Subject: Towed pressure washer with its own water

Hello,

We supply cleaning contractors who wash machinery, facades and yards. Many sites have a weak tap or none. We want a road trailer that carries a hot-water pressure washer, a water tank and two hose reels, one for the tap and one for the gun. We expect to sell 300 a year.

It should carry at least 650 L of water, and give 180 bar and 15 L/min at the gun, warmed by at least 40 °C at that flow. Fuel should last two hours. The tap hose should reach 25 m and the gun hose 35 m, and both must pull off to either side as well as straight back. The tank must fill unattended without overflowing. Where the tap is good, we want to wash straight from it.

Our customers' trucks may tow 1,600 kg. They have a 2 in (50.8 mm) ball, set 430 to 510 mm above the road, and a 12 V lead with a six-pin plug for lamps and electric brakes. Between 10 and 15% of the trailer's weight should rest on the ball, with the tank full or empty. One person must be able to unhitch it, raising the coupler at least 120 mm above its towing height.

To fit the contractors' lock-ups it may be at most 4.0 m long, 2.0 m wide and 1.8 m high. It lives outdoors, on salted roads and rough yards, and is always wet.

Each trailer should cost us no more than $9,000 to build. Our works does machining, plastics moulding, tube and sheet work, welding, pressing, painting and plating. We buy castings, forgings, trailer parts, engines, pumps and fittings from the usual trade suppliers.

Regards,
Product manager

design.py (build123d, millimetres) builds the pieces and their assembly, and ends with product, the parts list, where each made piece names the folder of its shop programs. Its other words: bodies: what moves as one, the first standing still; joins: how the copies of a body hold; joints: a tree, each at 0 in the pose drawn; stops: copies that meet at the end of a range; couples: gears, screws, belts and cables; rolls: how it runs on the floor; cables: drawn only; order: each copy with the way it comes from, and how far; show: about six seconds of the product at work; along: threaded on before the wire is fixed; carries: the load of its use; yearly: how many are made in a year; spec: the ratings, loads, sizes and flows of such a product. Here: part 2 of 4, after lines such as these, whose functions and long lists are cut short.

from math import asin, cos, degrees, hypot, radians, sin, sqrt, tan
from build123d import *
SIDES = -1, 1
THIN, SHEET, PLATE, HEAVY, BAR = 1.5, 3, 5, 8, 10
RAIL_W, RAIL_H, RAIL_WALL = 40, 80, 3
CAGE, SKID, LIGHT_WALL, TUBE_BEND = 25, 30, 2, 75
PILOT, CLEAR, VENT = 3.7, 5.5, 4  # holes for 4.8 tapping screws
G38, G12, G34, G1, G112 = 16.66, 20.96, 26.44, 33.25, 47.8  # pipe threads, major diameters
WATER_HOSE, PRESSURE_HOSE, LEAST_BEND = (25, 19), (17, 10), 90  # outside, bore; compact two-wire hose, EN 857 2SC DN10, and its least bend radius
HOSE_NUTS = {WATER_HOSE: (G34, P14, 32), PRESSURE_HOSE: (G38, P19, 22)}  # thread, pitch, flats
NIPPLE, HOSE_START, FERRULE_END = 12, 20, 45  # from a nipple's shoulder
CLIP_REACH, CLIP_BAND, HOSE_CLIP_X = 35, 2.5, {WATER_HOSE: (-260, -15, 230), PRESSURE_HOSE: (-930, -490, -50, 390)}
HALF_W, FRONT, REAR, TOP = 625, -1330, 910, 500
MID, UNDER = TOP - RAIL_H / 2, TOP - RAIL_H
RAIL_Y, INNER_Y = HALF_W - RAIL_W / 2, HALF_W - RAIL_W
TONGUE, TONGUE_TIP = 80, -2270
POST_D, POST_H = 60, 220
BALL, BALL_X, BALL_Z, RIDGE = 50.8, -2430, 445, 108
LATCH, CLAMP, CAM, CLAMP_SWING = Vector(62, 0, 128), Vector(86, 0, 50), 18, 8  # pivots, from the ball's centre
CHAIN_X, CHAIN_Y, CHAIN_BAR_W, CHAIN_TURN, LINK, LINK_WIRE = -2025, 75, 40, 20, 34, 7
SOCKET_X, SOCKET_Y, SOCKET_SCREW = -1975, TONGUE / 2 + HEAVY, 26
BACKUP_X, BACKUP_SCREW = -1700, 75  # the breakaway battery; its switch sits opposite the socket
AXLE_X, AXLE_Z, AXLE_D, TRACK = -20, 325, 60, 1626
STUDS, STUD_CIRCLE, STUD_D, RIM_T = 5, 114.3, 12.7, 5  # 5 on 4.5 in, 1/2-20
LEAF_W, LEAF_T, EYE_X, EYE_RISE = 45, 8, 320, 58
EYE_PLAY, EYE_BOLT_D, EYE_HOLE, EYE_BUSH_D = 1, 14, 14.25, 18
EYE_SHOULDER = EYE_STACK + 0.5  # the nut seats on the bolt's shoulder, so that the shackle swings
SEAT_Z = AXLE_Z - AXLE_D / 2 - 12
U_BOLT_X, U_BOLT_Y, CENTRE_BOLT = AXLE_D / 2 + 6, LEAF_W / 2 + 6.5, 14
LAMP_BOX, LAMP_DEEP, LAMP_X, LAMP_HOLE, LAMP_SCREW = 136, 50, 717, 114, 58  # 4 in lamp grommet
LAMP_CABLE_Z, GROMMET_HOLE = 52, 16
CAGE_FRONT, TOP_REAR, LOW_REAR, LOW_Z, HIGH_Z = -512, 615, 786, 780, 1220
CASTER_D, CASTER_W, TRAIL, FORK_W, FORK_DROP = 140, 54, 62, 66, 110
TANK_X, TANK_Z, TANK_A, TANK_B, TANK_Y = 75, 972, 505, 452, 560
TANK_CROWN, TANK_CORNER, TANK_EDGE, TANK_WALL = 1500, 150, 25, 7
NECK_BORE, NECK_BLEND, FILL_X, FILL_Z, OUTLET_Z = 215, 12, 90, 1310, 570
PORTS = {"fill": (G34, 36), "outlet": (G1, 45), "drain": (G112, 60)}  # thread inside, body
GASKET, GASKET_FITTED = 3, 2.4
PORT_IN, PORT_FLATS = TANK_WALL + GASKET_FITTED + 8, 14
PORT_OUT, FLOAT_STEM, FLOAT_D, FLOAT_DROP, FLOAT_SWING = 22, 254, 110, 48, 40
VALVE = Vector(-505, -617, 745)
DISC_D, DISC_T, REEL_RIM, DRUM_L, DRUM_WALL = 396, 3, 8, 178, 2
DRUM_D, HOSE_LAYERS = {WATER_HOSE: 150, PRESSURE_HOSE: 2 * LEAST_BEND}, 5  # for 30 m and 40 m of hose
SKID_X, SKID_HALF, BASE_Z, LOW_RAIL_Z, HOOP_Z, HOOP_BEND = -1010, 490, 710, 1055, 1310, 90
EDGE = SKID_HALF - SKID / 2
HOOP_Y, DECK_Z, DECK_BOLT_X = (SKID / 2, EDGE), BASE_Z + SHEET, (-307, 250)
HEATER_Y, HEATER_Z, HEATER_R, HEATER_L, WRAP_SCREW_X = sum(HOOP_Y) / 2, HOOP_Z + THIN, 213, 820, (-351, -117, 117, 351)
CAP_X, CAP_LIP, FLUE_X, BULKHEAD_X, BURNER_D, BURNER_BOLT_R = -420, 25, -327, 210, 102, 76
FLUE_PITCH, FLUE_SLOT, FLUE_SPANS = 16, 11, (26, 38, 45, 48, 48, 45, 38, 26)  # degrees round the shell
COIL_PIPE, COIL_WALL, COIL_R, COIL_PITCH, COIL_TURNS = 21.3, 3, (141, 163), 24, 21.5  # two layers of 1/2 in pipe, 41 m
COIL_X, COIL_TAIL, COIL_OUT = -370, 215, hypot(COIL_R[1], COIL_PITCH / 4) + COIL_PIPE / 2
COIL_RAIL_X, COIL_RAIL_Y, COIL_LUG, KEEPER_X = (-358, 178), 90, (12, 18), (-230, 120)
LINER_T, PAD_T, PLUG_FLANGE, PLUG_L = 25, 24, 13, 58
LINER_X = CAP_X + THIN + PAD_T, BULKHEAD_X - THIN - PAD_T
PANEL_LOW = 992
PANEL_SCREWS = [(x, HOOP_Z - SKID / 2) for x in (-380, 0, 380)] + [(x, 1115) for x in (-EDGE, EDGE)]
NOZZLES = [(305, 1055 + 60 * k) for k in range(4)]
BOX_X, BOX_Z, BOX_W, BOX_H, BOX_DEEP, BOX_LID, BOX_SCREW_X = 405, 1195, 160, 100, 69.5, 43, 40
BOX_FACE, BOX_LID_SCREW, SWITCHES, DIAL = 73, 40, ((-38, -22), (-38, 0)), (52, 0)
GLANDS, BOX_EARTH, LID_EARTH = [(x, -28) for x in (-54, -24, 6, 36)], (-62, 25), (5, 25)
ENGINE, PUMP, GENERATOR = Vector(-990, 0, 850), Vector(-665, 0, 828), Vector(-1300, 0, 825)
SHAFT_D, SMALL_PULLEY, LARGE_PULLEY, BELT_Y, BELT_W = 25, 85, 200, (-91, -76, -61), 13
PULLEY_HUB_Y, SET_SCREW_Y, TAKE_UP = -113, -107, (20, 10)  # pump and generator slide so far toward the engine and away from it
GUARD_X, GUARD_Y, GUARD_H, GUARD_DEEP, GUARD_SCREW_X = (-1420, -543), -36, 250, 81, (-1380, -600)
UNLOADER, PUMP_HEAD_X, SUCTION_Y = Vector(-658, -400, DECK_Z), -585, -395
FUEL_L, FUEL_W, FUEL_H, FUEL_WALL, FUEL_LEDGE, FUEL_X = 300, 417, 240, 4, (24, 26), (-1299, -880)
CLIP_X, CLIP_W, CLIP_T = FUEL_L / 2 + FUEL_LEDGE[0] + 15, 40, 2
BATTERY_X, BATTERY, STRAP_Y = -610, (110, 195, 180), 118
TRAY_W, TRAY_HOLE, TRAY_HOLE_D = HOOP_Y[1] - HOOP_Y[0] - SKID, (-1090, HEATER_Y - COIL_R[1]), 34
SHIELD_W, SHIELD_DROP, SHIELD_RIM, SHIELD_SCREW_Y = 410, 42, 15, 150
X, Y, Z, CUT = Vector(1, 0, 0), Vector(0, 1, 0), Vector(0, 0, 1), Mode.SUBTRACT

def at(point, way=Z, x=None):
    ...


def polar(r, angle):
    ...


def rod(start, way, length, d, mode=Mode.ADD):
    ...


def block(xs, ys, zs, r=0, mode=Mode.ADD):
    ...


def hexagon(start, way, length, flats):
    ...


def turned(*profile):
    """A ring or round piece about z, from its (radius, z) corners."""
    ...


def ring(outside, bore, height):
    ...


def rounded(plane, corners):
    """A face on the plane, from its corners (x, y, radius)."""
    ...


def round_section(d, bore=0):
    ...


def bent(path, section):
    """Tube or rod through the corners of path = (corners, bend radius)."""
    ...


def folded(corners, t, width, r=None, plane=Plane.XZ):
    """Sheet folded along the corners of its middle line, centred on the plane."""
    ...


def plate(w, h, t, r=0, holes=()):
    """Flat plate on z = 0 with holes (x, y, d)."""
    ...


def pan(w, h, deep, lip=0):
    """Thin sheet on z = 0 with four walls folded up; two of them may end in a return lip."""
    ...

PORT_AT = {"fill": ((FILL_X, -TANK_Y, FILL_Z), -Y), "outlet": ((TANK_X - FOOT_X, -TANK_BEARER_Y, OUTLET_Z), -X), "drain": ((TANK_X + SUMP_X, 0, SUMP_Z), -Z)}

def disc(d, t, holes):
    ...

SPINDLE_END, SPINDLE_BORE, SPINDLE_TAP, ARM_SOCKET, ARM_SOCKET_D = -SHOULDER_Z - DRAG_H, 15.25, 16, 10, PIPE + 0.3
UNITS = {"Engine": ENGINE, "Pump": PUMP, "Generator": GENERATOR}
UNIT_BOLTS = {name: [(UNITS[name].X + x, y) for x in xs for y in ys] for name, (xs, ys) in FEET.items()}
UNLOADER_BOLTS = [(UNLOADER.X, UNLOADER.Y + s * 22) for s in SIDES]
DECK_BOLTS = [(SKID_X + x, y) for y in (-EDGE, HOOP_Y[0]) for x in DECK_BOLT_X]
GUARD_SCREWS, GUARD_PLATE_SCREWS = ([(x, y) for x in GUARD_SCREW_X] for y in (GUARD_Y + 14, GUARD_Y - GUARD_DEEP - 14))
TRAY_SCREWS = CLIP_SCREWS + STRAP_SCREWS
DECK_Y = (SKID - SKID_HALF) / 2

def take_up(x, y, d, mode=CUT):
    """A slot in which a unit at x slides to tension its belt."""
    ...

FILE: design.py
def make_deck():
    holes = ((UNIT_BOLTS["Engine"] + DECK_BOLTS, 9), (UNLOADER_BOLTS, 6.6), (GUARD_SCREWS + GUARD_PLATE_SCREWS, 5), ([(UNLOADER.X, UNLOADER.Y)], 24))
    with BuildPart() as p:
        with BuildSketch():
            with Locations((SKID_X, DECK_Y)):
                RectangleRounded(2 * (SKID_HALF - SKID) - 4, SKID_HALF + SKID, 3)
            for places, d in holes:
                with Locations(*places):
                    Circle(d / 2, mode=CUT)
            for x, y in UNIT_BOLTS["Pump"] + UNIT_BOLTS["Generator"]:
                take_up(x, y, 9)
            take_up(PUMP_HEAD_X, SUCTION_Y, 42)
        extrude(amount=SHEET)
    return p.part


def make_tray():
    y, z = (TRAY_W - SHEET) / 2, SHEET / 2
    with BuildPart() as p:
        add(folded([(-y, 25), (-y, z), (y, z), (y, 25)], SHEET, 2 * SKID_HALF, plane=Plane.YZ))
        for places, d in ((TRAY_SCREWS, CLEAR), ([TRAY_HOLE], TRAY_HOLE_D)):
            for x, y in places:
                rod((x - SKID_X, y - HEATER_Y, 0), Z, SHEET, d, CUT)
    return p.part


def make_fuel_clip():
    z, x = CLIP_T / 2, FUEL_L / 2 + FUEL_LEDGE[0] + CLIP_T - CLIP_X
    with BuildPart() as p:
        add(folded([(8, z), (x, z), (x, FUEL_LEDGE[1] + z), (x - 16, FUEL_LEDGE[1] + z)], CLIP_T, CLIP_W))
        rod((0, 0, 0), Z, CLIP_T, CLEAR, CUT)
    return p.part


STRAP_W, STRAP_SIDE = 30, (BATTERY[1] + THIN) / 2 + 0.2
STRAP = [(0, s * y, z + THIN / 2) for s in SIDES for y, z in ((STRAP_SIDE, BATTERY[2]), (STRAP_SIDE, 0), (STRAP_Y + 10, 0))[::s]], 4


def make_battery_strap():
    with BuildPart() as p:
        add(bent(STRAP, Face.make_rect(STRAP_W, THIN)))
        for s in SIDES:
            rod((0, s * STRAP_Y, 0), Z, THIN, CLEAR, CUT)
    return p.part


SHIELD_SCREWS = [(a * EDGE, b * SHIELD_SCREW_Y) for a in SIDES for b in SIDES]


def make_heat_shield():
    """Hangs from the tops of the hoop ties, between the heater and the fuel tanks."""
    x, y, z = EDGE - SKID / 2 - 1 - THIN / 2, (SHIELD_W - THIN) / 2, THIN / 2
    low = z - SHIELD_DROP
    with BuildPart() as p:
        add(folded([(-EDGE - 11, z), (-x, z), (-x, low), (x, low), (x, z), (EDGE + 11, z)], THIN, SHIELD_W - 4 * THIN - 2))
        add(folded([(-y, low + SHIELD_RIM), (-y, low), (y, low), (y, low + SHIELD_RIM)], THIN, 2 * x - 7, plane=Plane.YZ))
        for screw_x, screw_y in SHIELD_SCREWS:
            rod((screw_x, screw_y, 0), Z, THIN, CLEAR, CUT)
        rod((TRAY_HOLE[0] - 5 - SKID_X, TRAY_HOLE[1] - HEATER_Y, -SHIELD_DROP), Z, THIN, 44, CUT)  # clears the coil hose
        rod((COIL_X + 5, COIL_R[0], -SHIELD_DROP), Z, THIN, 36, CUT)  # clears the bursting disc's drain
    return p.part


def make_belt_guard():
    """Is open at the rear: with its two screws out, it slides forward out of the skid."""
    (x0, x1), t, lip = GUARD_X, THIN / 2, THIN - GUARD_DEEP
    with BuildPart() as p:
        add(Pos((x0 + x1) / 2, 0, 0) * folded([(24, t), (0, t), (0, GUARD_H), (lip, GUARD_H)], THIN, x1 - x0 - 7, plane=Plane.YZ))
        add(Pos(0, 0, (GUARD_H + t) / 2) * folded([(x0, lip), (x0, 0), (x1 - 3.5, 0)], THIN, GUARD_H - 8, plane=Plane.XY))
        for x, y in GUARD_SCREWS:
            rod((x, y - GUARD_Y, 0), Z, THIN, CLEAR, CUT)
    return p.part


def make_guard_plate():
    """Shuts the belt guard on the side of the shafts and at the rear."""
    (x0, x1), y, t = GUARD_X, GUARD_Y - GUARD_DEEP, THIN / 2
    with BuildPart() as p:
        add(Pos((x0 - t + x1 - 3.5) / 2, 0, 0) * folded([(-24, t), (0, t), (0, GUARD_H + t)], THIN, x1 - 3.5 - x0 + t, plane=Plane.YZ))
        add(Pos(0, 0, (GUARD_H + t) / 2) * folded([(x0 - t, 0), (x1, 0), (x1, GUARD_DEEP + t)], THIN, GUARD_H - 8, plane=Plane.XY))
        with BuildSketch(Plane.XZ):
            for v in UNITS.values():
                take_up(v.X, v.Z - DECK_Z, 2 * SHAFT_D + 4, Mode.ADD)
        extrude(amount=THIN, both=True, mode=CUT)
        for screw_x, screw_y in GUARD_PLATE_SCREWS:
            rod((screw_x, screw_y - y, 0), Z, THIN, CLEAR, CUT)
    return p.part


def make_panel():
    with BuildPart() as p:
        with BuildSketch() as face:
            x, notch = SKID_HALF - SKID - 2, LOW_RAIL_Z + 6
            Polygon((-x, PANEL_LOW), (x, PANEL_LOW), (x, notch), (SKID_HALF, notch), (SKID_HALF, HOOP_Z), (-SKID_HALF, HOOP_Z), (-SKID_HALF, notch), (-x, notch), align=None)
            fillet(face.vertices().group_by(Axis.Y)[-1], HOOP_BEND + SKID / 2)
            box_screws = [(BOX_X + s * BOX_SCREW_X, BOX_Z) for s in SIDES]
            for places, d in ((PANEL_SCREWS, CLEAR), (NOZZLES, GROMMET_HOLE), (box_screws, PILOT), ([(412, 1015)], 22), ([(BOX_X + x, BOX_Z + z) for x, z in GLANDS], 25)):
                with Locations(*places):
                    Circle(d / 2, mode=CUT)
        extrude(amount=THIN)
    return p.part


def make_control_box():
    with BuildPart() as p:
        add(pan(BOX_W, BOX_H, BOX_DEEP))
        for x, z, d in [(*xz, 16.4) for xz in GLANDS] + [(*BOX_EARTH, 4)]:
            rod((x, z, 0), Z, THIN, d, CUT)
        for s in SIDES:
            rod((s * BOX_SCREW_X, 0, 0), Z, THIN, CLEAR, CUT)
            rod((0, s * BOX_H / 2, BOX_LID_SCREW), -s * Y, THIN, PILOT, CUT)
        rod((BOX_SCREW_X, -BOX_H / 2, 15), Y, THIN, 5, CUT)  # drain
    return p.part


SEAL_W, SEAL_T = 8, 3


def make_box_seal():
    """At its free thickness: the box's rim squeezes it by a third."""
    with BuildPart() as p:
        with BuildSketch():
            RectangleRounded(BOX_W, BOX_H - 1, 2)
            Rectangle(BOX_W - 2 * SEAL_W, BOX_H - 1 - 2 * SEAL_W, mode=CUT)
        extrude(amount=SEAL_T)
    return p.part


def make_control_lid():
    with BuildPart() as p:
        add(pan(BOX_W + 2 * THIN + 1, BOX_H + 2 * THIN, BOX_LID))
        with BuildSketch():
            with Locations(*[(x, -z) for x, z in SWITCHES]):
                Rectangle(19.2, 12.9)  # rocker switch cut-out
            with Locations(DIAL):
                Circle(11.2)
            with Locations((LID_EARTH[0], -LID_EARTH[1])):
                Circle(2)
        extrude(amount=THIN, mode=CUT)
        for s in SIDES:
            rod((0, s * BOX_H / 2, BOX_FACE - BOX_LID_SCREW), s * Y, THIN, CLEAR, CUT)
    return p.part


def wrap_half():
    """Half of the heater's shell above z = 0, with a flange on each side."""
    with BuildPart() as p:
        with BuildSketch(Plane.YZ) as end:
            Circle(HEATER_R)
            Rectangle(HOOP_Y[1] - HOOP_Y[0] + SKID, 2 * THIN)
            Circle(HEATER_R - THIN, mode=CUT)
            split(bisect_by=Plane.XZ, keep=Keep.BOTTOM)
            for r, corner in ((THIN, HEATER_R), (2 * THIN, HEATER_R - THIN)):
                fillet([v for v in end.vertices() if abs(hypot(v.X, v.Y) - corner) < 0.01 and v.Y < THIN + 0.01], r)
        extrude(amount=HEATER_L / 2, both=True)
        for x in WRAP_SCREW_X:
            for y in HOOP_Y:
                rod((x, y - HEATER_Y, 0), Z, THIN, CLEAR, CUT)
    return p.part


def wrap_cut(x, angle, length, span, r):
    """Cuts a window square through the shell, at that angle from -y and so many degrees wide."""
    with BuildPart(mode=Mode.PRIVATE) as wedge:
        with BuildSketch(Plane.YZ.offset(x)):
            Polygon(*[polar(HEATER_R + s * 20, 180 - angle + a * span / 2) for s in SIDES for a in SIDES[::s]], align=None)
        extrude(amount=length / 2, both=True)
        fillet([e for e in wedge.edges() if abs(e.length - 40) < 0.01], r)
    add(wedge.part, mode=CUT)


def make_upper_wrap():
    with BuildPart() as p:
        add(wrap_half())
        wrap_cut(290, 25, 180, 34, 30)
        for k, span in enumerate(FLUE_SPANS):  # the flue's slots are bridged in the middle
            for s in SIDES:
                wrap_cut(FLUE_X + FLUE_PITCH * (k - (len(FLUE_SPANS) - 1) / 2), 90 + s * (span + 1.5) / 4, FLUE_SLOT, (span - 1.5) / 2, 4.5)
        for s in SIDES:
            for e in SIDES:
                rod((FLUE_X + e * 38, 0, 0), (0, *polar(1, 90 + s * 28)), HEATER_R, 5, CUT)
    return p.part


COIL_ENDS = (COIL_X, COIL_R[0]), (COIL_X + COIL_PITCH, -COIL_R[1])  # outlet, inlet


def make_lower_wrap():
    with BuildPart() as p:
        add(wrap_half())
        for x, y in COIL_ENDS:
            wrap_cut(x, 90 - degrees(asin(y / HEATER_R)), COIL_PIPE + 9, 13, 12)
    return p.part


CAP_R, CAP_CORNER = HEATER_R - THIN, 6


def make_heater_cap():
    with BuildPart() as p:
        Cylinder(CAP_R, CAP_LIP, align=(Align.CENTER, Align.CENTER, Align.MIN))
        fillet(p.edges().sort_by(Axis.Z)[0], CAP_CORNER + THIN)
        offset(amount=-THIN, openings=p.faces().sort_by(Axis.Z)[-1])
    return p.part


BURNER_BOLTS = [polar(BURNER_BOLT_R, 30 + 120 * k) for k in range(3)]


def make_burner_wall():
    with BuildPart() as p:
        add(make_heater_cap())
        rod((0, 0, 0), Z, THIN, BURNER_D + 2, CUT)
    return p.part


def make_burner_ring():
    """Stiffens the wall, and is tapped for the burner's bolts."""
    return disc(220, HEAVY, [(0, 0, BURNER_D + 2), *[(*xy, 6) for xy in BURNER_BOLTS]])

def make_coil_rail():
    """Stands on the lower wrap and carries the coil between two lugs."""
    (x0, x1), (lug, high) = COIL_RAIL_X, COIL_LUG
    low, top = -sqrt(CAP_R**2 - (COIL_RAIL_Y + PLATE / 2) ** 2), -sqrt(COIL_OUT**2 - (COIL_RAIL_Y - PLATE / 2) ** 2)
    with BuildPart() as p:
        block(COIL_RAIL_X, (-PLATE / 2, PLATE / 2), (low, top + high))
        block((x0 + lug, x1 - lug), (-PLATE, PLATE), (top, 0), mode=CUT)
    return p.part


KEEPER_H = CAP_R - COIL_OUT - 0.35


def make_coil_keeper():
    """Hangs in the upper wrap and keeps the coil on its rails."""
    return plate(KEEPER_X[1] - KEEPER_X[0], KEEPER_H, PLATE)


# ---------------------------------------------------------------- bought: fasteners
HEX = {4: (7, 2.8, 3.2, 5), 5: (8, 3.5, 4.7, 6.2), 6: (10, 4, 5.2, 7), 8: (13, 5.3, 6.8, 9.2), 10: (16, 6.4, 8.4, 11.4), 12: (18, 7.5, 10.8, 14.4), 14: (21, 8.8, 12.8, 17), 16: (24, 10, 14.8, 19.6)}  # flats, head, nut, lock nut


def bolt(d, length):
    with BuildPart() as p:
        hexagon((0, 0, 0), Z, HEX[d][1], HEX[d][0])
        rod((0, 0, 0), -Z, length, d)
    return p.part


def flange_bolt(d, length):
    flange, height = {6: (14.2, 6.6), 8: (18, 8.1)}[d]
    with BuildPart() as p:
        hexagon((0, 0, 0), Z, height, HEX[d][0])
        rod((0, 0, 0), Z, 0.15 * d, flange)
        rod((0, 0, 0), -Z, length, d)
    return p.part


def make_spring_bolt():
    with BuildPart() as p:
        add(bolt(EYE_BOLT_D, EYE_SHOULDER))
        rod((0, 0, 0), -Z, HEAVY, EYE_HOLE + 0.08)  # knurl
        rod(Z * -EYE_SHOULDER, -Z, 18, 12)
    return p.part


def lock_nut(d):
    flats, _, nut, height = HEX[d]
    with BuildPart() as p:
        hexagon((0, 0, 0), Z, nut, flats)
        rod((0, 0, 0), Z, height, 0.9 * flats)
        rod((0, 0, 0), Z, height, d, CUT)
    return p.part


def plain_nut(d, flats, height):
    with BuildPart() as p:
        hexagon((0, 0, 0), Z, height, flats)
        rod((0, 0, 0), Z, height, d, CUT)
    return p.part


def screw(d, length, head, height):
    return turned((0, -length), (d / 2, -length), (d / 2, 0), (head / 2, 0), (head / 2, height / 2), (0.3 * head, height), (0, height))


def pin(d, length):
    return turned((0, 0), (d / 2, 0), (d / 2, length), (0, length))

def grommet(shank, bore, length, flange, height, wall=0):
    """With a wall, it has a lip behind that wall."""
    lip = [(shank / 2 + 0.6, -wall), (shank / 2, -wall)] if wall else []
    return turned((bore / 2, -length), (shank / 2, -length), *lip, (shank / 2, 0), (flange / 2, 0), (flange / 2, height - 1), (flange / 2 - 1, height), (bore / 2, height))


# ---------------------------------------------------------------- bought: running gear, hitch, lamps
def make_axle():
    with BuildPart() as p:
        rod((0, -TRACK / 2 + 80, 0), Y, TRACK - 160, AXLE_D)
        rod((0, -TRACK / 2 + 120, 0), Y, TRACK - 240, AXLE_D - 10, CUT)
        for s in SIDES:
            rod((0, s * (TRACK / 2 - 80), 0), s * Y, 3, 262)
            rod((0, s * (TRACK / 2 - 80), 0), s * Y, 110, 35)
            block((-55, 55), (s * RAIL_Y - LEAF_W / 2, s * RAIL_Y + LEAF_W / 2), (SEAT_Z - AXLE_Z, -26))
            rod((0, s * RAIL_Y, SEAT_Z - AXLE_Z), Z, 8, CENTRE_BOLT + 0.4, CUT)
    return p.part


STUD_AT = [polar(STUD_CIRCLE / 2, 54 + 360 / STUDS * k) for k in range(STUDS)]


def make_hub():
    with BuildPart() as p:
        add(turned((17.6, -76.8), (34, -76.8), (34, -12), (127, -12), (127, -76), (135, -76), (135, -8), (127, 0), (31.5, 0), (31.5, 24), (28, 24), (28, 48), (24, 52), (0, 52), (0, 32), (17.6, 32)))
        for x, y in STUD_AT:
            rod((x, y, 0), Z, 28, STUD_D)
    return p.part


def lug_cone():
    return turned((STUD_D / 2, -4), (7.7, -4), (10, 0), (STUD_D / 2, 0))


def make_lug_nut():
    return plain_nut(STUD_D, 20.6, 16) + lug_cone()


def make_rim():
    with BuildPart() as p:
        edge = [(187, 79), (183, 82), (175, 79), (174, 48), (158, 36)]
        add(turned((32.5, 0), (84, 0), (98, 11), (142, 11), (155, -2), (158, -36), (174, -48), (175, -79), (187, -79), (187, -75), (178, -75), (178, -46), (162, -33),
                   (162, 33), (178, 46), (178, 75), (187, 75), *edge, (157, 4), (144, 16), (96, 16), (82, RIM_T), (32.5, RIM_T)))
        for x, y in STUD_AT:
            rod((x, y, 0), Z, RIM_T, 14, CUT)
            add(Pos(x, y, RIM_T) * lug_cone(), mode=CUT)
        for k in range(10):
            rod((*polar(120, 36 * k + 22), 0), Z, 20, 28, CUT)
        rod((*polar(165, 235), 40), Vector(*polar(-0.5, 235), 1), 35, 9)
    return p.part


def make_tyre():
    side = [(178, 75), (188, 75), (245, 94), (302, 86), (AXLE_Z, 66)]
    room = [(167, 64), (188, 64), (245, 83), (297, 76), (AXLE_Z - 11, 60)]
    with BuildPart() as p:
        with BuildSketch(Plane.XZ):
            with BuildLine():
                for s in SIDES:
                    Line(*[(r, s * z) for r, z in side[:2]])
                    ThreePointArc(*[(r, s * z) for r, z in side[1:4]])
                    Line(*[(r, s * z) for r, z in side[3:]])
                for r, z in (side[0], side[-1]):
                    Line((r, -z), (r, z))
            make_face()
            Polygon(*[(r, -z) for r, z in room], *room[::-1], align=None, mode=CUT)
        revolve()
        with BuildSketch(Plane.YZ.offset(AXLE_Z - 6), mode=Mode.PRIVATE) as tread:
            with Locations((0, -42), (0, 0), (0, 42)):
                Polygon((-21, -11), (0, 5), (21, -11), (21, -5), (0, 11), (-21, -5), align=None)
            with GridLocations(21.3, 156, 2, 2):
                Rectangle(5, 28)
        grooves = [Solid.extrude(Pos(-14 * (abs(f.center().Z) > 70), 0, 0) * f, X * 25) for f in tread.sketch.faces()]
    return p.part.cut(*[Rot(0, 0, 7.5 * k) * groove for k in range(48) for groove in grooves])


def make_leaf_spring():
    flat, eye = 55, 11
    r = ((EYE_X - flat) ** 2 + EYE_RISE**2 - eye**2) / (2 * (EYE_RISE - eye))
    arc = degrees(asin((EYE_X - flat) / (r - eye)))
    with BuildPart() as p:
        with BuildSketch(Plane.XZ):
            for k, share in enumerate((1, 0.75, 0.45)):
                z = (k + 0.5) * LEAF_T
                with BuildLine():
                    Line((-flat, -z), (flat, -z))
                    for s in SIDES:
                        CenterArc((s * flat, r), r + z, -90, s * share * arc)
                trace(line_width=LEAF_T)
            with Locations((-EYE_X, EYE_RISE), (EYE_X, EYE_RISE)):
                Circle(eye + LEAF_T - 0.5)
                Circle(7.15, mode=CUT)
        extrude(amount=LEAF_W / 2, both=True)
        rod(Z * 7, -Z, 3 * LEAF_T + 16, CENTRE_BOLT)
    return p.part


def make_coupler():
    low, high, w, back = UNDER - BALL_Z, TOP + 4 - BALL_Z, TONGUE / 2 + 4, CHAIN_X - CHAIN_BAR_W / 2 - BALL_X
    nose = (low, (-8, 27), (28, w), (135, w)), (28, (-6, 5), (60, w), (135, w)), (high, (8, 5), (110, w), (135, w)), (RIDGE, (34, 5), (52, 16), (80, 16))  # height, and the corners of half the plan
    with BuildPart() as p:
        for z, *half in nose:
            with BuildSketch(Plane.XY.offset(z)):
                Polygon(*[(x, -y) for x, y in half], *half[::-1], align=None)
        loft(ruled=True)
        block((135, back), (-w, w), (low, high))
        Sphere(33, arc_size1=0, align=None)
        rod((0, 0, low), Z, -low, 66)
        add(Pos(50, 0, low) * plate(180, 102, 3, 44))
        for y in (-15.5, 11.5):  # the latch's ears
            extrude(rounded(Plane.XZ.offset(-y), [(LATCH.X - 10, RIDGE - 8, 1), (LATCH.X + 34, RIDGE - 22, 1), (LATCH.X + 30, LATCH.Z + 12, 12), (LATCH.X - 10, LATCH.Z + 12, 9)]), 4, dir=Y)
        Sphere(BALL / 2 + 0.3, mode=CUT)
        rod((0, 0, low), Z, -low, BALL + 0.6, CUT)
        block((TONGUE_TIP - BALL_X - 5, back), (4 - w, w - 4), (low, high - 4), mode=CUT)
        block((10, 125), (-18, 18), (low, 16), mode=CUT)
        block((CLAMP.X - 18, CLAMP.X + 18), (-5.5, 5.5), (low, RIDGE), mode=CUT)
        for pivot in (LATCH, CLAMP):
            rod(pivot - Y * 14, Y, 28, 8)
    return p.part


def make_ball_clamp():
    """Its jaw lies under the back of the ball, and the latch's cam bears on its tang."""
    tang = LATCH.X + CAM
    with BuildPart() as p:
        block((16, CLAMP.X), (-17, 17), (-22, 6))
        block((tang - 3, tang + 15), (-5, 5), (-22, CLAMP.Z + 20))
        block((tang, tang + 12), (-5, 5), (CLAMP.Z, LATCH.Z + 4))
        Sphere(BALL / 2 + 0.1, mode=CUT)
        rod(CLAMP - Y * 5, Y, 10, 8.3, CUT)
    return p.part


def make_latch():
    """A looped lever with a cam, which stands on dead centre when it is shut."""
    with BuildPart() as p:
        add(folded([(0, 0), (6, 42), (-24, 38), (-30, 8)], 9, 22, r=6))
        rod(Y * -5.5, Y, 11, 50, CUT)
        rod(Y * -11, Y, 22, 14)
        with BuildSketch(Plane.XZ):
            SlotCenterPoint(((CAM - 7) / 2, 0), (0, 0), 14)
        extrude(amount=5, both=True)
        rod(Y * -11, Y, 22, 8.3, CUT)
    return p.part


def make_chain():
    path = Edge.make_spline([Vector(x, 0, z) for x, z in ((LINK - 4, 0), (62, -33), (66, -110), (80, -183), (124, -220), (172, -183), (189, -110), (194, -30), (226, 9), (290, 7), (350, 7), (378, -30))])
    steps = round(path.length / LINK)
    eyes = [Vector(-7, 0, 0)] + [path.position_at(k / steps) for k in range(steps + 1)]
    r = (12 + LINK_WIRE) / 2
    bow = [Vector(polar(r / cos(radians(18)), angle)) for angle in range(-72, 90, 36)]  # a link's ends are drawn in straights
    with BuildPart() as p:
        for k, (a, b) in enumerate(zip(eyes, eyes[1:])):
            half = ((b - a).length + LINK_WIRE - 3) / 2 - r
            loop = Wire.make_polygon([Y * -r, *[(X * half + v) * s for s in SIDES[::-1] for v in bow]])
            link = Solid.sweep(Plane(Y * -r, z_dir=X) * round_section(LINK_WIRE), loop, transition=Transition.RIGHT)
            add(at((a + b) / 2, Y if k % 2 else (b - a).cross(Y), b - a) * link)
    return p.part


def make_tail_lamp():
    return turned((0, 32), (45, 32), (LAMP_HOLE / 2, 8), (LAMP_HOLE / 2 + 0.8, THIN), (LAMP_HOLE / 2 + 0.2, THIN), (LAMP_HOLE / 2 + 0.2, 0), (64, 0), (63, -5), (54, -6), (30, -11), (0, -12))


def make_licence_lamp():
    return turned((0, -12), (10, -12), (10.8, -SHEET), (10.2, -SHEET), (10.2, 0), (16, 0), (16, 14), (10, 20), (0, 20))


def make_post_plug():
    return grommet(POST_D - 2 * RAIL_WALL + 1, 6, 14, POST_D - 2, 3)


def make_socket():
    with BuildPart() as p:
        block((-14, 14), (0, 3), (-SOCKET_SCREW - 8, SOCKET_SCREW + 8))
        rod((-35, 19, 0), X, 55, 36)
        rod((-35, 19, 0), X, 22, 29, CUT)
        for k in range(6):
            rod(Vector(-28, *polar(9, 60 * k)) + Y * 19, X, 15, 4)
        for s in SIDES:
            rod((0, 0, s * SOCKET_SCREW), Y, 3, CLEAR, CUT)
    return p.part


def make_breakaway_switch():
    """Its pull pin is drawn in, and the lanyard to the truck left out."""
    with BuildPart() as p:
        add(plate(28, 2 * SOCKET_SCREW + 16, SHEET, 3, [(0, s * SOCKET_SCREW, CLEAR) for s in SIDES]))
        block((-14, 14), (-16, 16), (0, 30), 3)
        rod((-12, 0, 15), -X, 20, 8)
        rod((-38, 0, 12), Z, 6, 18)
        rod((-38, 0, 12), Z, 6, 9, CUT)
    return p.part


def make_breakaway_battery():
    with BuildPart() as p:
        add(plate(2 * BACKUP_SCREW + 20, 60, SHEET, 5, [(s * BACKUP_SCREW, 0, CLEAR) for s in SIDES]))
        block((-60, 60), (-38, 38), (0, 105), 4)
        block((-63, 63), (-41, 41), (80, 108), 4)
    return p.part


def make_caster_wheel():
    r, z = CASTER_D / 2, CASTER_W / 2
    side = [(8.15, z), (16, z), (18, z - 9), (46, z - 9), (50, z - 1), (r - 6, z - 1), (r, z - 7)]
    return turned(*side, *[(a, -b) for a, b in side[::-1]])


# ---------------------------------------------------------------- bought: plumbing
def pipework(*runs):
    """Adds straight runs (start, way, length, outside, bore), then opens their passage."""
    for start, way, length, d, _ in runs:
        rod(start, way, length, d)
    for start, way, length, _, bore in runs:
        if bore:
            rod(start, way, length, bore, CUT)


def tails(*necks):
    """The runs of necks (start, way, length, hose), each with the nipple that takes that hose's nut."""
    return [run for start, way, length, size in necks
            for run in ((start, way, length, size[0] + 3, size[1] - 3), (Vector(start) + way * length, way, NIPPLE, HOSE_NUTS[size][0], size[1] - 3))]


def nipple(origin, neck):
    """The shoulder of a neck's nipple, and the way off it."""
    start, way, length, _ = neck
    return Vector(origin) + start + way * length, way


def hose_end(size):
    """Swivel nut, barb and ferrule, about the nipple's shoulder. The nut is drawn as one with them"""
    (outside, bore), (thread, _, flats) = size, HOSE_NUTS[size]
    with BuildPart() as p:
        hexagon(Z * 2, Z, HOSE_START - 4, flats)
        rod(Z * NIPPLE, Z, FERRULE_END - NIPPLE, outside + 3)
        add(Pos(Z * HOSE_START) * ring(outside, bore, FERRULE_END), mode=CUT)
        rod((0, 0, 0), Z, NIPPLE, thread, CUT)
        rod((0, 0, 0), Z, FERRULE_END, bore - 3, CUT)
    return p.part


def hose_section(outside, bore):
    """The bore is drawn with flats"""
    with BuildSketch() as s:
        Circle(outside / 2)
        RegularPolygon(bore / 2, 6, major_radius=False, mode=CUT)
    return s.face()


def hose(size, radius, start, lead, through, lead_out, end):
    """A hose between two nipples, with one bend radius; the first and last corners lie lead and lead_out off them."""
    (a, way), (b, way_out) = start, end
    return bent(([a + way * HOSE_START, a + way * lead, *map(Vector, through), b + way_out * lead_out, b + way_out * HOSE_START], radius), hose_section(*size))


def hose_clip(size):
    """About its screw; the hose runs along x."""
    with BuildPart() as p:
        block((-8, 8), (-8, CLIP_REACH), (0, 2))
        rod((-8, CLIP_REACH, size[0] / 2 + CLIP_BAND), X, 16, size[0] + 2 * CLIP_BAND - 0.4)
        rod((-8, CLIP_REACH, size[0] / 2 + CLIP_BAND), X, 16, size[0], CUT)
        rod((0, 0, 0), Z, 2, CLEAR, CUT)
    return p.part


def bulkhead(port):
    thread, body = (d / 2 for d in PORTS[port])
    with BuildPart() as p:
        add(turned((thread, PORT_OUT), (body, PORT_OUT), (body, 8 - PORT_IN), (body + 11, 8 - PORT_IN), (body + 11, -PORT_IN), (thread, -PORT_IN)))
        for x in (-body, body - 2):  # flats hold it from outside while its nut is tightened
            block((x, x + 2), (-body, body), (PORT_FLATS, PORT_OUT), mode=CUT)
    return p.part


def gasket(port):
    """At its free thickness: the nut squeezes it by a fifth."""
    return Pos(0, 0, -TANK_WALL - (GASKET + GASKET_FITTED) / 2) * ring(PORTS[port][1] + 22, PORTS[port][1], GASKET)


def bulkhead_nut(port):
    with BuildPart() as p:
        rod((0, 0, 0), Z, 3, PORTS[port][1] + 22)
        hexagon((0, 0, 0), Z, 12, PORTS[port][1] + 12)
        rod((0, 0, 0), Z, 12, PORTS[port][1], CUT)
    return p.part


ENGAGE = 14
MOUTH = {port: Vector(point) + out * PORT_OUT for port, (point, out) in PORT_AT.items()}
ELBOW_NECK = (0, -19, 0), X, 42, WATER_HOSE


def make_fill_elbow():
    with BuildPart() as p:
        block((-17, 17), (-36, -2), (-17, 17), 3)
        hexagon((26, -19, 0), X, 12, 32)
        pipework((Y * ENGAGE, -Y, ENGAGE + 28, G34, 18), *tails(ELBOW_NECK))
    return p.part


FLOAT_VALVE = Vector(FILL_X, PORT_IN - TANK_Y, FILL_Z)
FLOAT_PIVOT, FLOAT_WAY, FLOAT_SEAT = FLOAT_VALVE + (0, 66, -6), Vector(0, *polar(1, -FLOAT_DROP)), 22


def make_float_valve():
    with BuildPart() as p:
        hexagon((0, 1, 0), Y, 50, 32)
        for s in SIDES:
            block((s * 9 - 2, s * 9 + 2), (45, 76), (-14, 6))
        rod(FLOAT_PIVOT - FLOAT_VALVE - X * 9, X, 18, 5)
        pipework((Y * -ENGAGE, Y, ENGAGE + 36, G34, 16), ((0, 26, 0), -Z, 32, 22, 14))
    return p.part


def make_float_lever():
    with BuildPart() as p:
        rod(X * -6.8, X, 13.6, 16)
        rod((0, 0, 0), FLOAT_WAY, FLOAT_SEAT + 12, 12)
        rod(FLOAT_WAY * (FLOAT_SEAT - 2), FLOAT_WAY, 14, 6, CUT)
        rod(X * -7, X, 14, 5.2, CUT)
    return p.part


def make_float_stem():
    return pin(6, FLOAT_STEM)


def make_float():
    """A hollow ball; it is drawn solid"""
    with BuildPart() as p:
        with Locations((0, 0, FLOAT_D / 2 - 2)):
            Sphere(FLOAT_D / 2)
        rod(Z * -12, Z, 18, 16)
        rod(Z * -12, Z, 12.5, 6, CUT)
    return p.part


STRAINER_NECK = Y * 45, Y, 45, WATER_HOSE


def make_strainer():
    with BuildPart() as p:
        middle = STRAINER_NECK[0]
        rod(middle + Z * 24, -Z, 62, 66)
        rod(middle - Z * 38, -Z, 85, 54)
        pipework((Y * -ENGAGE, Y, ENGAGE + middle.Y, G1, 24), *tails(STRAINER_NECK), (middle + Z * 16, -Z, 133, 50, 46))
    return p.part


DRAIN_STEM = Vector(0, 38, -65)


def stem_seat(point, way):
    rod(point, way, 12, 12.2, CUT)
    rod(point + way * 12, -way, 3.3, 16.2, CUT)


def make_drain_valve():
    with BuildPart() as p:
        hexagon(Z * -8, -Z, 112, 62)
        rod(DRAIN_STEM, -Y, 12, 34)
        pipework((Z * ENGAGE, -Z, ENGAGE + 120, G112, 38))
        stem_seat(DRAIN_STEM, -Y)
    return p.part


OUTLET_STEM, OUTLET_PORT = Vector(-48, 0, 36), Vector(-48, 42, 0)


def make_outlet_valve():
    """An angle valve, which shuts the tank off while the strainer is cleaned."""
    middle = X * OUTLET_STEM.X
    with BuildPart() as p:
        rod(OUTLET_STEM, -Z, 64, 54)
        hexagon(X * -6, -X, 14, 42)
        hexagon(OUTLET_PORT, -Y, 16, 42)
        pipework((X * ENGAGE, -X, ENGAGE - middle.X, G1, 24), (middle, Y, OUTLET_PORT.Y, 40, 24))
        rod(OUTLET_PORT, -Y, ENGAGE + 4, G1, CUT)
        stem_seat(OUTLET_STEM, -Z)
    return p.part


def valve_handle(length):
    with BuildPart() as p:
        rod(Z * -11.8, Z, 22, 12)
        rod(Z * -11.8, Z, 3, 16)
        add(Pos(length / 2 - 15, 0, 8) * plate(length, 20, 6, 8))
    return p.part


PORT_WAY, STEM_WAY = Vector(-1, -1).normalized(), Vector(1, -1).normalized()
VALVE_TOP, VALVE_STEM = LOW_Z + CAGE - VALVE.Z, STEM_WAY * 38
SELECTOR_NECKS = {"feed": (PORT_WAY * 60, -Z, 49, WATER_HOSE), "fill": (PORT_WAY * -47, X, 20, WATER_HOSE), "inlet": ((0, 0, 0), -Z, 79, WATER_HOSE)}


def make_selector_valve():
    with BuildPart() as p:
        add(turned((0, -34), (26, -34), (32, -24), (32, 22), (27, 33), (21, 33), (21, VALVE_TOP), (0, VALVE_TOP)))
        hexagon(Z * 33, Z, 12, 42)
        hexagon(Z * -34, -Z, 20, 48)
        hexagon(Z * -58, -Z, 14, 36)
        rod((0, 0, 0), STEM_WAY, 34, 42)
        rod((0, 0, 0), STEM_WAY, VALVE_STEM.length, 26)
        rod((0, 0, 0), PORT_WAY, 36, 56)
        hexagon(PORT_WAY * 36, PORT_WAY, 10, 46)
        rod(PORT_WAY * 60 + Z * 18, -Z, 44, 36)
        hexagon(PORT_WAY * 60 - Z * 32, -Z, 12, 32)
        rod(PORT_WAY * -47 - X * 17, X, 30, 36)
        pipework((PORT_WAY * -47, PORT_WAY, 107, 32, 18), *tails(*SELECTOR_NECKS.values()))
        stem_seat(VALVE_STEM, -STEM_WAY)
        rod(Z * VALVE_TOP, -Z, 16, 8, CUT)
    return p.part


def make_selector_handle():
    with BuildPart() as p:
        add(valve_handle(100))
        block((45, 155), (-13, 13), (5, 17), 4)
    return p.part


COIL_NECK = Z * -14, X, 24, PRESSURE_HOSE
PROBE, BURST = Vector(0, -34, -14), Vector(0, 0, -58)


def make_coil_elbow():
    """Screws onto a tail of the coil, whose end is the origin."""
    with BuildPart() as p:
        block((-16, 16), (-16, 16), (-28, ENGAGE), 3)
        pipework(*tails(COIL_NECK), ((0, 0, 0), -Z, 20, 20, 14))
        rod((0, 0, 0), Z, ENGAGE, G12, CUT)
    return p.part


def make_outlet_block():
    """The thermostat's bulb stands in the hot water; a bursting disc vents the coil."""
    with BuildPart() as p:
        add(make_coil_elbow())
        hexagon(PROBE, Y, -PROBE.Y - 16, 19)
        hexagon(Z * -28, -Z, 16, 27)
        rod(BURST, Z, 16, 14)
    return p.part


SWIVEL_NECKS = {size: (Z * -16, -Z, 31, size) for size in HOSE_NUTS}


def swivel_stem(thread):
    with BuildPart() as p:
        hexagon((0, 0, 0), -Z, 8, 40)
        pipework(((0, 0, 0), Z, 12, thread, 10), ((0, 0, 0), -Z, 30, 22, 10))
    return p.part


def swivel_body(size):
    with BuildPart() as p:
        rod(Z * -16, -Z, 30, 38)
        pipework(*tails(SWIVEL_NECKS[size]))
        rod(Z * -16, -Z, 14.1, 22.1, CUT)
    return p.part


def make_spindle_plug():
    with BuildPart() as p:
        rod((0, 0, 0), -Z, 10, G38)
        rod((0, 0, 0), Z, 2, 22)
    return p.part


WHIP = {WATER_HOSE: [(0, 0, -303), (200, 85, -227), (117, 16, -124), (118, -8, -62)],
        PRESSURE_HOSE: [(0, 0, -440), (200, 100, -225), (108, 45, -125), (108, 48, -62)]}

def hose_coil(size, slot):
    """A hose wound on its drum, and its inner end, which comes out through the slot to the swivel."""
    d, core = size[0], DRUM_D[size] / 2
    turns, r = DRUM_L // d, core + (HOSE_LAYERS - 0.5) * d
    start, way = nipple(Z * SPINDLE_END, SWIVEL_NECKS[size])
    with BuildPart() as p:  # the inner layers are drawn as one, and so are their bores
        with BuildSketch(Plane.XZ):
            with Locations((core, 0)):
                Rectangle(r + d / 4 - core, turns * d, align=(Align.MIN, Align.CENTER))
            with Locations(((core + r) / 2, 0)):
                Rectangle(r - core - d, (turns - 3) * d, mode=CUT)
            with Locations((r, 0)), GridLocations(1, d, 1, turns):
                Circle(d / 2 - 0.2)
        revolve()
        add(Rot(0, 0, slot) * bent(([start + way * HOSE_START, *WHIP[size]], core), hose_section(*size)))
    return p.part


# ---------------------------------------------------------------- bought: the washer's units
BELT_SHAFT = -170, -50


def unit_seats(name):
    """Tapped feet and the shaft's bore."""
    for x, y in UNIT_BOLTS[name]:
        rod((x - UNITS[name].X, y, DECK_Z - UNITS[name].Z), Z, 19, 8, CUT)
    rod(Y * (BELT_SHAFT[0] - 0.2), Y, 80, SHAFT_D + 0.2, CUT)


def cylinder_head(s):
    """An upright head with its eight-sided rocker cover; s is the side that it leans to."""
    with BuildPart() as p:
        with BuildSketch(Plane.XY.offset(190)):
            RectangleRounded(132, 140, 30)
        extrude(amount=66)
        for z in (222, 238):
            add(Pos(Z * z) * plate(144, 152, 6, 34))
        for z, across in ((256, 122), (264, 122), (266, 112), (292, 106), (304, 84)):
            with BuildSketch(Plane.XY.offset(z)) as cover:
                RegularPolygon(across / 2, 8, major_radius=False, rotation=22.5)
                fillet(cover.vertices(), across / 6)
        loft(ruled=True)
        rod(Z * 300, Z, 10, 40)
        hexagon(Z * 310, Z, 9, 18)
        for y in (-52, 52):
            hexagon((s * 52, y, 256), Z, 9, 14)
        rod((s * 50, 8, 232), Vector(s, 0, 0.5), 48, 24)  # spark plug cap
    return Rot(0, s * 45, 0) * Pos(-s * 22, -237) * p.part


def recoil_starter():
    with BuildPart() as p:
        add(turned((0, 0), (128, 0), (128, 12), (116, 16), (106, 42), (76, 56), (70, 66), (38, 69), (0, 69)))
        with PolarLocations(56, 30):
            add(Pos(0, 0, 62) * plate(26, 4, 12), mode=CUT)
        for r, z in ((84, 44), (94, 39), (104, 30)):
            add(Pos(0, 0, z) * ring(2 * r + 5, 2 * r - 5, 20), mode=CUT)
        for a in (70, 160, 250, 340):  # spokes between the vents, and the screws
            add(Rot(0, 0, a) * folded([(68, 58), (104, 41), (113, 16)], 6, 16))
            hexagon((*polar(130, a - 25), 0), Z, 18, 14)
        block((-118, -70), (-34, 22), (8, 54), 8)  # rope guide and starter grip
        rod((-110, -6, 38), -X, 22, 20)
        block((-146, -126), (-46, 34), (27, 49), 8)
    return p.part

def muffler():
    """Along x, under its perforated heat shield."""
    with BuildPart() as p:
        add(at(X * -285, X) * turned((0, 0), (58, 0), (58, -4), (66, -4), (66, 6), (62, 6), (62, 350), (54, 362), (0, 362)))
        with BuildSketch(Plane.YZ.offset(-268)):
            Circle(74)
            Polygon((0, 0), polar(130, 40), polar(130, 95), polar(130, 150), align=None, mode=Mode.INTERSECT)
        extrude(amount=350)
        add([at((x + 8 * (k % 2), *polar(71, 62 + 11 * k)), (0, *polar(1, 62 + 11 * k))) * pin(7, 5) for x in range(-236, 40, 16) for k in range(7)], mode=CUT)
        for x in (-240, 30):
            hexagon((x, *polar(72, 141)), (0, *polar(1, 141)), 8, 13)
        add(Pos(X * -105) * folded([(-52, 28), (-84, 28), (-84, -60)], 5, 250, plane=Plane.YZ))  # bracket
        for x in (-195, -20):
            hexagon((x, -72, 30), Z, 8, 16)
        add(bent(([(-280, -15, -20), (-345, -15, -20), (-400, -25, -45)], 45), round_section(42, 38)))
        rod((-285, -15, -20), -X, 26, 50)
    return p.part


def air_cleaner():
    with BuildPart() as p:
        for z, inset in ((150, 22), (240, 10), (244, 0), (272, 0), (274, 4), (306, 7), (318, 14), (323, 30)):
            with BuildSketch(Plane((10, -295, z))):
                RectangleRounded(272 - 2 * inset, 230 - 2 * inset, 36 - inset)
        loft(ruled=True)
        for s in SIDES:
            for y in (-362, -228):  # the lid's clips
                block((10 + s * 131 - 12, 10 + s * 131 + 12), (y - 17, y + 17), (250, 318), 5)
        block((-42, 60), (-414, -380), (165, 234), 6)  # carburettor cover, with throttle and choke
        for x in range(-30, 55, 13):
            block((x, x + 5), (-418, -410), (172, 196))
        block((-98, -40), (-416, -385), (186, 194))
        rod((92, -385, 205), -Y, 30, 22)
    return p.part


COWL = [(-205, 165, 18), (-205, 0, 110), (-105, -134, 100), (95, -134, 100), (180, 30, 130), (180, 165, 18), (135, 172, 60), (-160, 172, 60)]  # corners and radii
BARRELS = [(-105, -105, 30), (100, -105, 30), (178, 20, 60), (184, 140, 30), (95, 225, 20), (-120, 225, 20), (-214, 140, 30), (-205, 20, 60)]


def make_engine():
    foot = DECK_Z - ENGINE.Z
    with BuildPart() as p:
        for y, size, shoulder in ((425, 0.93, 0), (420, 0.98, 0), (405, 1, 4), (345, 1, 45)):  # the fan cowl rises toward the heads
            add(rounded(Plane.XZ.offset(y), [(x * size, z * size + shoulder * (z > 170), r * size) for x, z, r in COWL]))
        loft(ruled=True)
        extrude(rounded(Plane.XZ.offset(346), BARRELS), 176, dir=Y)
        block((-115, 115), (-350, -150), (-125, 110), 20)
        block((-105, 105), (-360, -180), (foot, -110))
        rod(Y * -160, Y, 40, 80)
        for s in SIDES:
            add(bent(([(s * 150, -200, 165), (s * 150, -130, 165), (s * 60 - 30, -100, 290)], 35), round_section(34)))
        block((140, 225), (-400, -358), (280, 332), 8)  # key switch
        block((176, 226), (-420, -352), (-70, 120), 12)  # oil cooler
        for z in range(-52, 30, 14):
            block((186, 230), (-424, -360), (z, z + 5))
        rod((-222, -358, 100), Z, 48, 42)  # fuel filter
        add(bent(([(-150, -358, -70), (-222, -358, -20), (-222, -358, 232), (-120, -330, 250)], 30), round_section(13)))
        add(bent(([(-100, -300, -112), (-180, -300, -112), (-180, -455, -112)], 30), round_section(20)))  # oil drain
        hexagon((-180, -440, -112), -Y, 26, 26)
        unit_seats("Engine")
        add([*map(cylinder_head, SIDES), air_cleaner(), at(Y * -425, -Y, X) * recoil_starter(), Pos(0, -92, 312) * muffler()])
    return p.part


def make_generator():
    foot = DECK_Z - GENERATOR.Z
    with BuildPart() as p:
        add(at((0, 0, 0), -Y) * turned((0, 120), (40, 120), (72, 130), (78, 138), (78, 185), (82, 185), (82, 330), (78, 330), (78, 392), (70, 402), (46, 402), (42, 416), (0, 418)))
        block((-35, 35), (-315, -215), (60, 96), 6)
        block((-88, 75), (-368, -242), (foot, foot + 42))
        block((-90, -72), (-358, -252), (foot, foot + 30), mode=CUT)
        rod((-80, -285, foot + 36), -X, 75, 10)  # belt tensioner
        hexagon((-145, -285, foot + 36), -X, 12, 17)
        block((-140, -135), (-305, -265), (foot, foot + 48))
        for k in range(4):
            rod(Vector(62, -398, 0).rotate(Axis.Y, 45 + 90 * k), -Y, 10, 11)
        unit_seats("Generator")
    return p.part


PUMP_OUT, PUMP_IN_Z, FEED_Y, BYPASS_Y = Vector(PUMP_HEAD_X, -330, 912), 755, -436, -480
PUMP_NECKS = {name: (Vector(PUMP_HEAD_X, y, PUMP_IN_Z) - PUMP, *neck) for name, y, *neck in (
    ("suction", SUCTION_Y, -Z, 25, WATER_HOSE), ("feed", FEED_Y, X, 22, WATER_HOSE), ("bypass", BYPASS_Y, Z, 62, PRESSURE_HOSE), ("out", PUMP_OUT.Y, Z, PUMP_OUT.Z - PUMP_IN_Z, PRESSURE_HOSE))}
UNLOADER_NECKS = {"in": (Z * 38, Z, 162, PRESSURE_HOSE), "out": (Z * 38, -Z, 48, PRESSURE_HOSE), "bypass": ((-45, 0, 130), Z, 30, PRESSURE_HOSE)}


def make_pump():
    x, foot, z = PUMP_HEAD_X - PUMP.X, DECK_Z - PUMP.Z, PUMP_IN_Z - PUMP.Z
    with BuildPart() as p:
        extrude(rounded(Plane.XZ.offset(345), [(-66, -95, 20), (56, -95, 10), (56, 48, 10), (10, 68, 40), (-66, 68, 55)]), 185, dir=Y)  # crankcase
        for y in range(-325, -170, 24):
            extrude(rounded(Plane.XZ.offset(-y), [(-72, -70, 8), (20, -70, 8), (20, 75, 8), (-72, 75, 60)]), 6, dir=Y)
        block((-60, 48), (-345, -165), (foot, -90))
        rod(Y * -354, Y, 234, 96)
        hexagon(Y * -354, -Y, 7, 30)  # oil sight glass and the cover's bolts
        for k in range(4):
            hexagon(Vector(38, -354, 0).rotate(Axis.Y, 45 + 90 * k), -Y, 6, 11)
        add(Pos(-10, -240, 60) * turned((0, 0), (11, 0), (11, 24), (18, 24), (18, 38), (14, 42), (0, 42)))  # oil cap
        block((52, 108), (-352, -160), (z - 20, 62), 8)  # head, with three pairs of valve caps
        for y in (-285, -240, -195):
            hexagon((x, y, 62), Z, 12, 32)
            rod((x, y, 62), Z, 20, 26)
            hexagon((108, y, z + 10), X, 6, 30)
        hexagon((x, PUMP_OUT.Y, 62), Z, 16, 26)
        for y in (-372, -416, -458):  # the inlet's nipples and tees, and the thermal relief valve
            hexagon((x, y + 6, z), -Y, 12, 36)
        for y in (SUCTION_Y, FEED_Y, BYPASS_Y):
            block((x - 17, x + 17), (y - 15, y + 15), (z - 17, z + 19), 4)
        hexagon((x, BYPASS_Y, z + 24), Z, 12, 27)
        hexagon((x, BYPASS_Y, z + 44), Z, 12, 22)
        hexagon((x, FEED_Y, z + 19), Z, 12, 24)
        rod((x, FEED_Y, z + 31), Z, 26, 20)
        pipework(((x, -320, z), -Y, -BYPASS_Y - 312, 30, 20), *tails(*PUMP_NECKS.values()))
        unit_seats("Pump")
    return p.part


def make_unloader():
    with BuildPart() as knob:
        add(turned((0, 0), (17, 0), (17, 16), (12, 16), (12, 24), (25, 24), (25, 56), (21, 60), (0, 60)))
        with PolarLocations(26, 18):
            add(Pos(Z * 28) * plate(6, 4, 40), mode=CUT)
        hexagon(Z * 60, Z, 8, 13)
    with BuildPart() as p:
        block((-24, 24), (-31, 31), (0, 38))
        for z, flats in ((38, 30), (56, 24), (74, 28), (100, 26), (168, 28), (184, 24)):  # nipples and couplings
            hexagon(Z * z, Z, 12, flats)
        add(Pos(Z * 116) * turned((0, 0), (16, 0), (21, 6), (21, 44), (16, 50), (0, 50)))
        add(at((0, -15, 146), -Y) * knob.part)
        rod((0, 0, 140), X, 30, 24)  # flow switch
        hexagon((22, 0, 140), X, 10, 28)
        rod((32, 0, 140), X, 18, 30)
        add(at(Z * 80, -Y) * turned((0, 0), (9, 0), (9, 34), (13, 34), (13, 62), (10, 62), (10, 72), (0, 72)))  # relief valve
        hexagon((0, -22, 80), -Y, 10, 24)
        block((-59, -31), (-14, 14), (116, 146), 4)
        hexagon((-20, 0, 130), -X, 9, 25)
        hexagon((-45, 0, 147), Z, 10, 22)
        pipework(*tails(*UNLOADER_NECKS.values()), (Z * 130, -X, 47, 22, 8))
        for _, y in UNLOADER_BOLTS:
            rod((0, y - UNLOADER.Y, 0), Z, 16, 6, CUT)
    return p.part


def make_keyed_shaft():
    with BuildPart() as p:
        rod(Y * BELT_SHAFT[0], Y, BELT_SHAFT[1] - BELT_SHAFT[0], SHAFT_D)
        block((-4, 4), (-110, -55), (0, SHAFT_D / 2 + 3))
    return p.part


V_BELT = ((3, BELT_W / 2), (-7, BELT_W / 2 - 3.5))  # height over the pitch line, half width


def pulley(d, grooves):
    rim = [(d / 2 + h, y + s * w) for y in grooves for s in SIDES for h, w in (*V_BELT, (-11, BELT_W / 2 - 4.9))[::-s]]
    y0, y1 = grooves[0] - 10, grooves[-1] + 10
    with BuildPart() as p:
        add(at((0, 0, 0), Y) * turned((SHAFT_D / 2, PULLEY_HUB_Y), (25, PULLEY_HUB_Y), (25, y0), (d / 2 + 3, y0), *rim, (d / 2 + 3, y1), (SHAFT_D / 2, y1)))
        block((-4, 4), (PULLEY_HUB_Y, BELT_SHAFT[1]), (0, SHAFT_D / 2 + 3.3), mode=CUT)
        rod(Y * SET_SCREW_Y, -X, 25, 6, CUT)
    return p.part


def belt(to, d):
    span, (r0, r1) = (to - ENGINE).length, (SMALL_PULLEY / 2, d / 2)
    lean = degrees(asin((r1 - r0) / span))
    with BuildPart() as p:
        with BuildLine() as line:
            small, large = CenterArc((0, 0), r0, 90 + lean, 180 - 2 * lean), CenterArc((span, 0), r1, -90 - lean, 180 + 2 * lean)
            Line(small @ 1, large @ 0)
            Line(large @ 1, small @ 0)
        section = [small @ 0 + (small @ 0).normalized() * h + Z * s * w for s in SIDES for h, w in V_BELT[::s]]
        sweep(Face(Wire.make_polygon(section)), line.wire())
    return p.part


def make_burner():
    with BuildPart() as p:
        add(turned((46, 85), (BURNER_D / 2, 85), (BURNER_D / 2, 0), (88, 0), (88, -5), (48, -5), (52, -170), (0, -170), (0, 0), (46, 0)))
        rod((-55, 85, -110), X, 110, 130)
        rod((0, 0, -70), Vector(-130, -75), 150, 16)
        add(at((-130, -20, -70), -Y) * turned((0, 0), (16, 0), (16, 30), (12, 32), (12, 45), (19, 48), (19, 72), (14, 76), (24, 80), (24, 98), (16, 106), (0, 106)))
        for x, y in BURNER_BOLTS:
            rod((x, y, 0), -Z, 5, 6.6, CUT)
    return p.part


COIL_TAILS = [(y, -COIL_TAIL, x - COIL_X) for x, y in COIL_ENDS]


def make_heating_coil():
    """One pipe: up the outlet's tail, along the inner layer, back along the outer one, and down the inlet's tail."""
    (inner, outer), halves, bore = COIL_R, round(2 * COIL_TURNS), COIL_PIPE - 2 * COIL_WALL
    stations = [(inner, k) for k in range(halves + 1)] + [(outer, k) for k in (halves + 1, *range(halves - 1, 1, -1))]  # radius and half pitches, at each half turn
    points = [Vector(r * (-1) ** n, 0, k * COIL_PITCH / 2) for n, (r, k) in enumerate(stations)]
    with BuildSketch() as section:  # the round pipe is drawn with flats
        RegularPolygon(COIL_PIPE / 2, 6)
        Rectangle(bore / sqrt(2), bore / sqrt(2), mode=CUT)
    turns = [Solid.revolve(at(a, Y, b - a) * section.face(), 180, Axis((a + b) / 2, (a - b).cross(Y) * (-1) ** n)) for n, (a, b) in enumerate(zip(points, points[1:]))]
    tail = turned((bore / 2, 0), (G12 / 2, 0), (G12 / 2, ENGAGE), (COIL_PIPE / 2 + 0.1, ENGAGE), (COIL_PIPE / 2 + 0.1, COIL_TAIL), (bore / 2, COIL_TAIL))
    return Solid.fuse(*turns, *[at(end, Y) * tail.solid() for end in COIL_TAILS], glue=True)


def liner(ends, *slots):
    """Half a shell above z = 0, with holes for the coil's ends and openings (xs, y, width) straight up through it."""
    with BuildPart() as p:
        add(at(X * LINER_X[0], X) * ring(2 * CAP_R, 2 * (CAP_R - LINER_T), LINER_X[1] - LINER_X[0]))
        split(bisect_by=Plane.XY)
        for x, y in ends:
            rod((x, -y, 0), Z, CAP_R, COIL_PIPE + 1, CUT)
        for (x0, x1), y, width in slots:
            block((x0 - 0.5, x1 + 0.5), (y - width / 2, y + width / 2), (0, HEATER_R), mode=CUT)
    return p.part


def make_liner():
    return liner(COIL_ENDS, *[(COIL_RAIL_X, s * COIL_RAIL_Y, PLATE + 1) for s in SIDES])


def make_flue_liner():
    flue = (LINER_X[0], FLUE_X + FLUE_PITCH * len(FLUE_SPANS) / 2), 0, 2 * HEATER_R * sin(radians(max(FLUE_SPANS) / 2))
    return liner((), flue, (KEEPER_X, 0, PLATE + 1))


def end_pad(bore):
    """Fills a cap out to its lip; the liners butt against it."""
    r = CAP_R - THIN - 0.5
    return turned((bore / 2, 0), (r - CAP_CORNER, 0), (r, CAP_CORNER), (r, PAD_T), (bore / 2, PAD_T))


def coil_plug(bore):
    """Shuts an end of the coil, so that the flame's gas leaves between the turns of both layers."""
    r = COIL_R[0] - COIL_PIPE / 2 - 0.5
    return turned((bore / 2, 0), (COIL_R[0] + 10, 0), (COIL_R[0] + 10, PLUG_FLANGE), (r, PLUG_FLANGE), (r, PLUG_L), (bore / 2, PLUG_L))
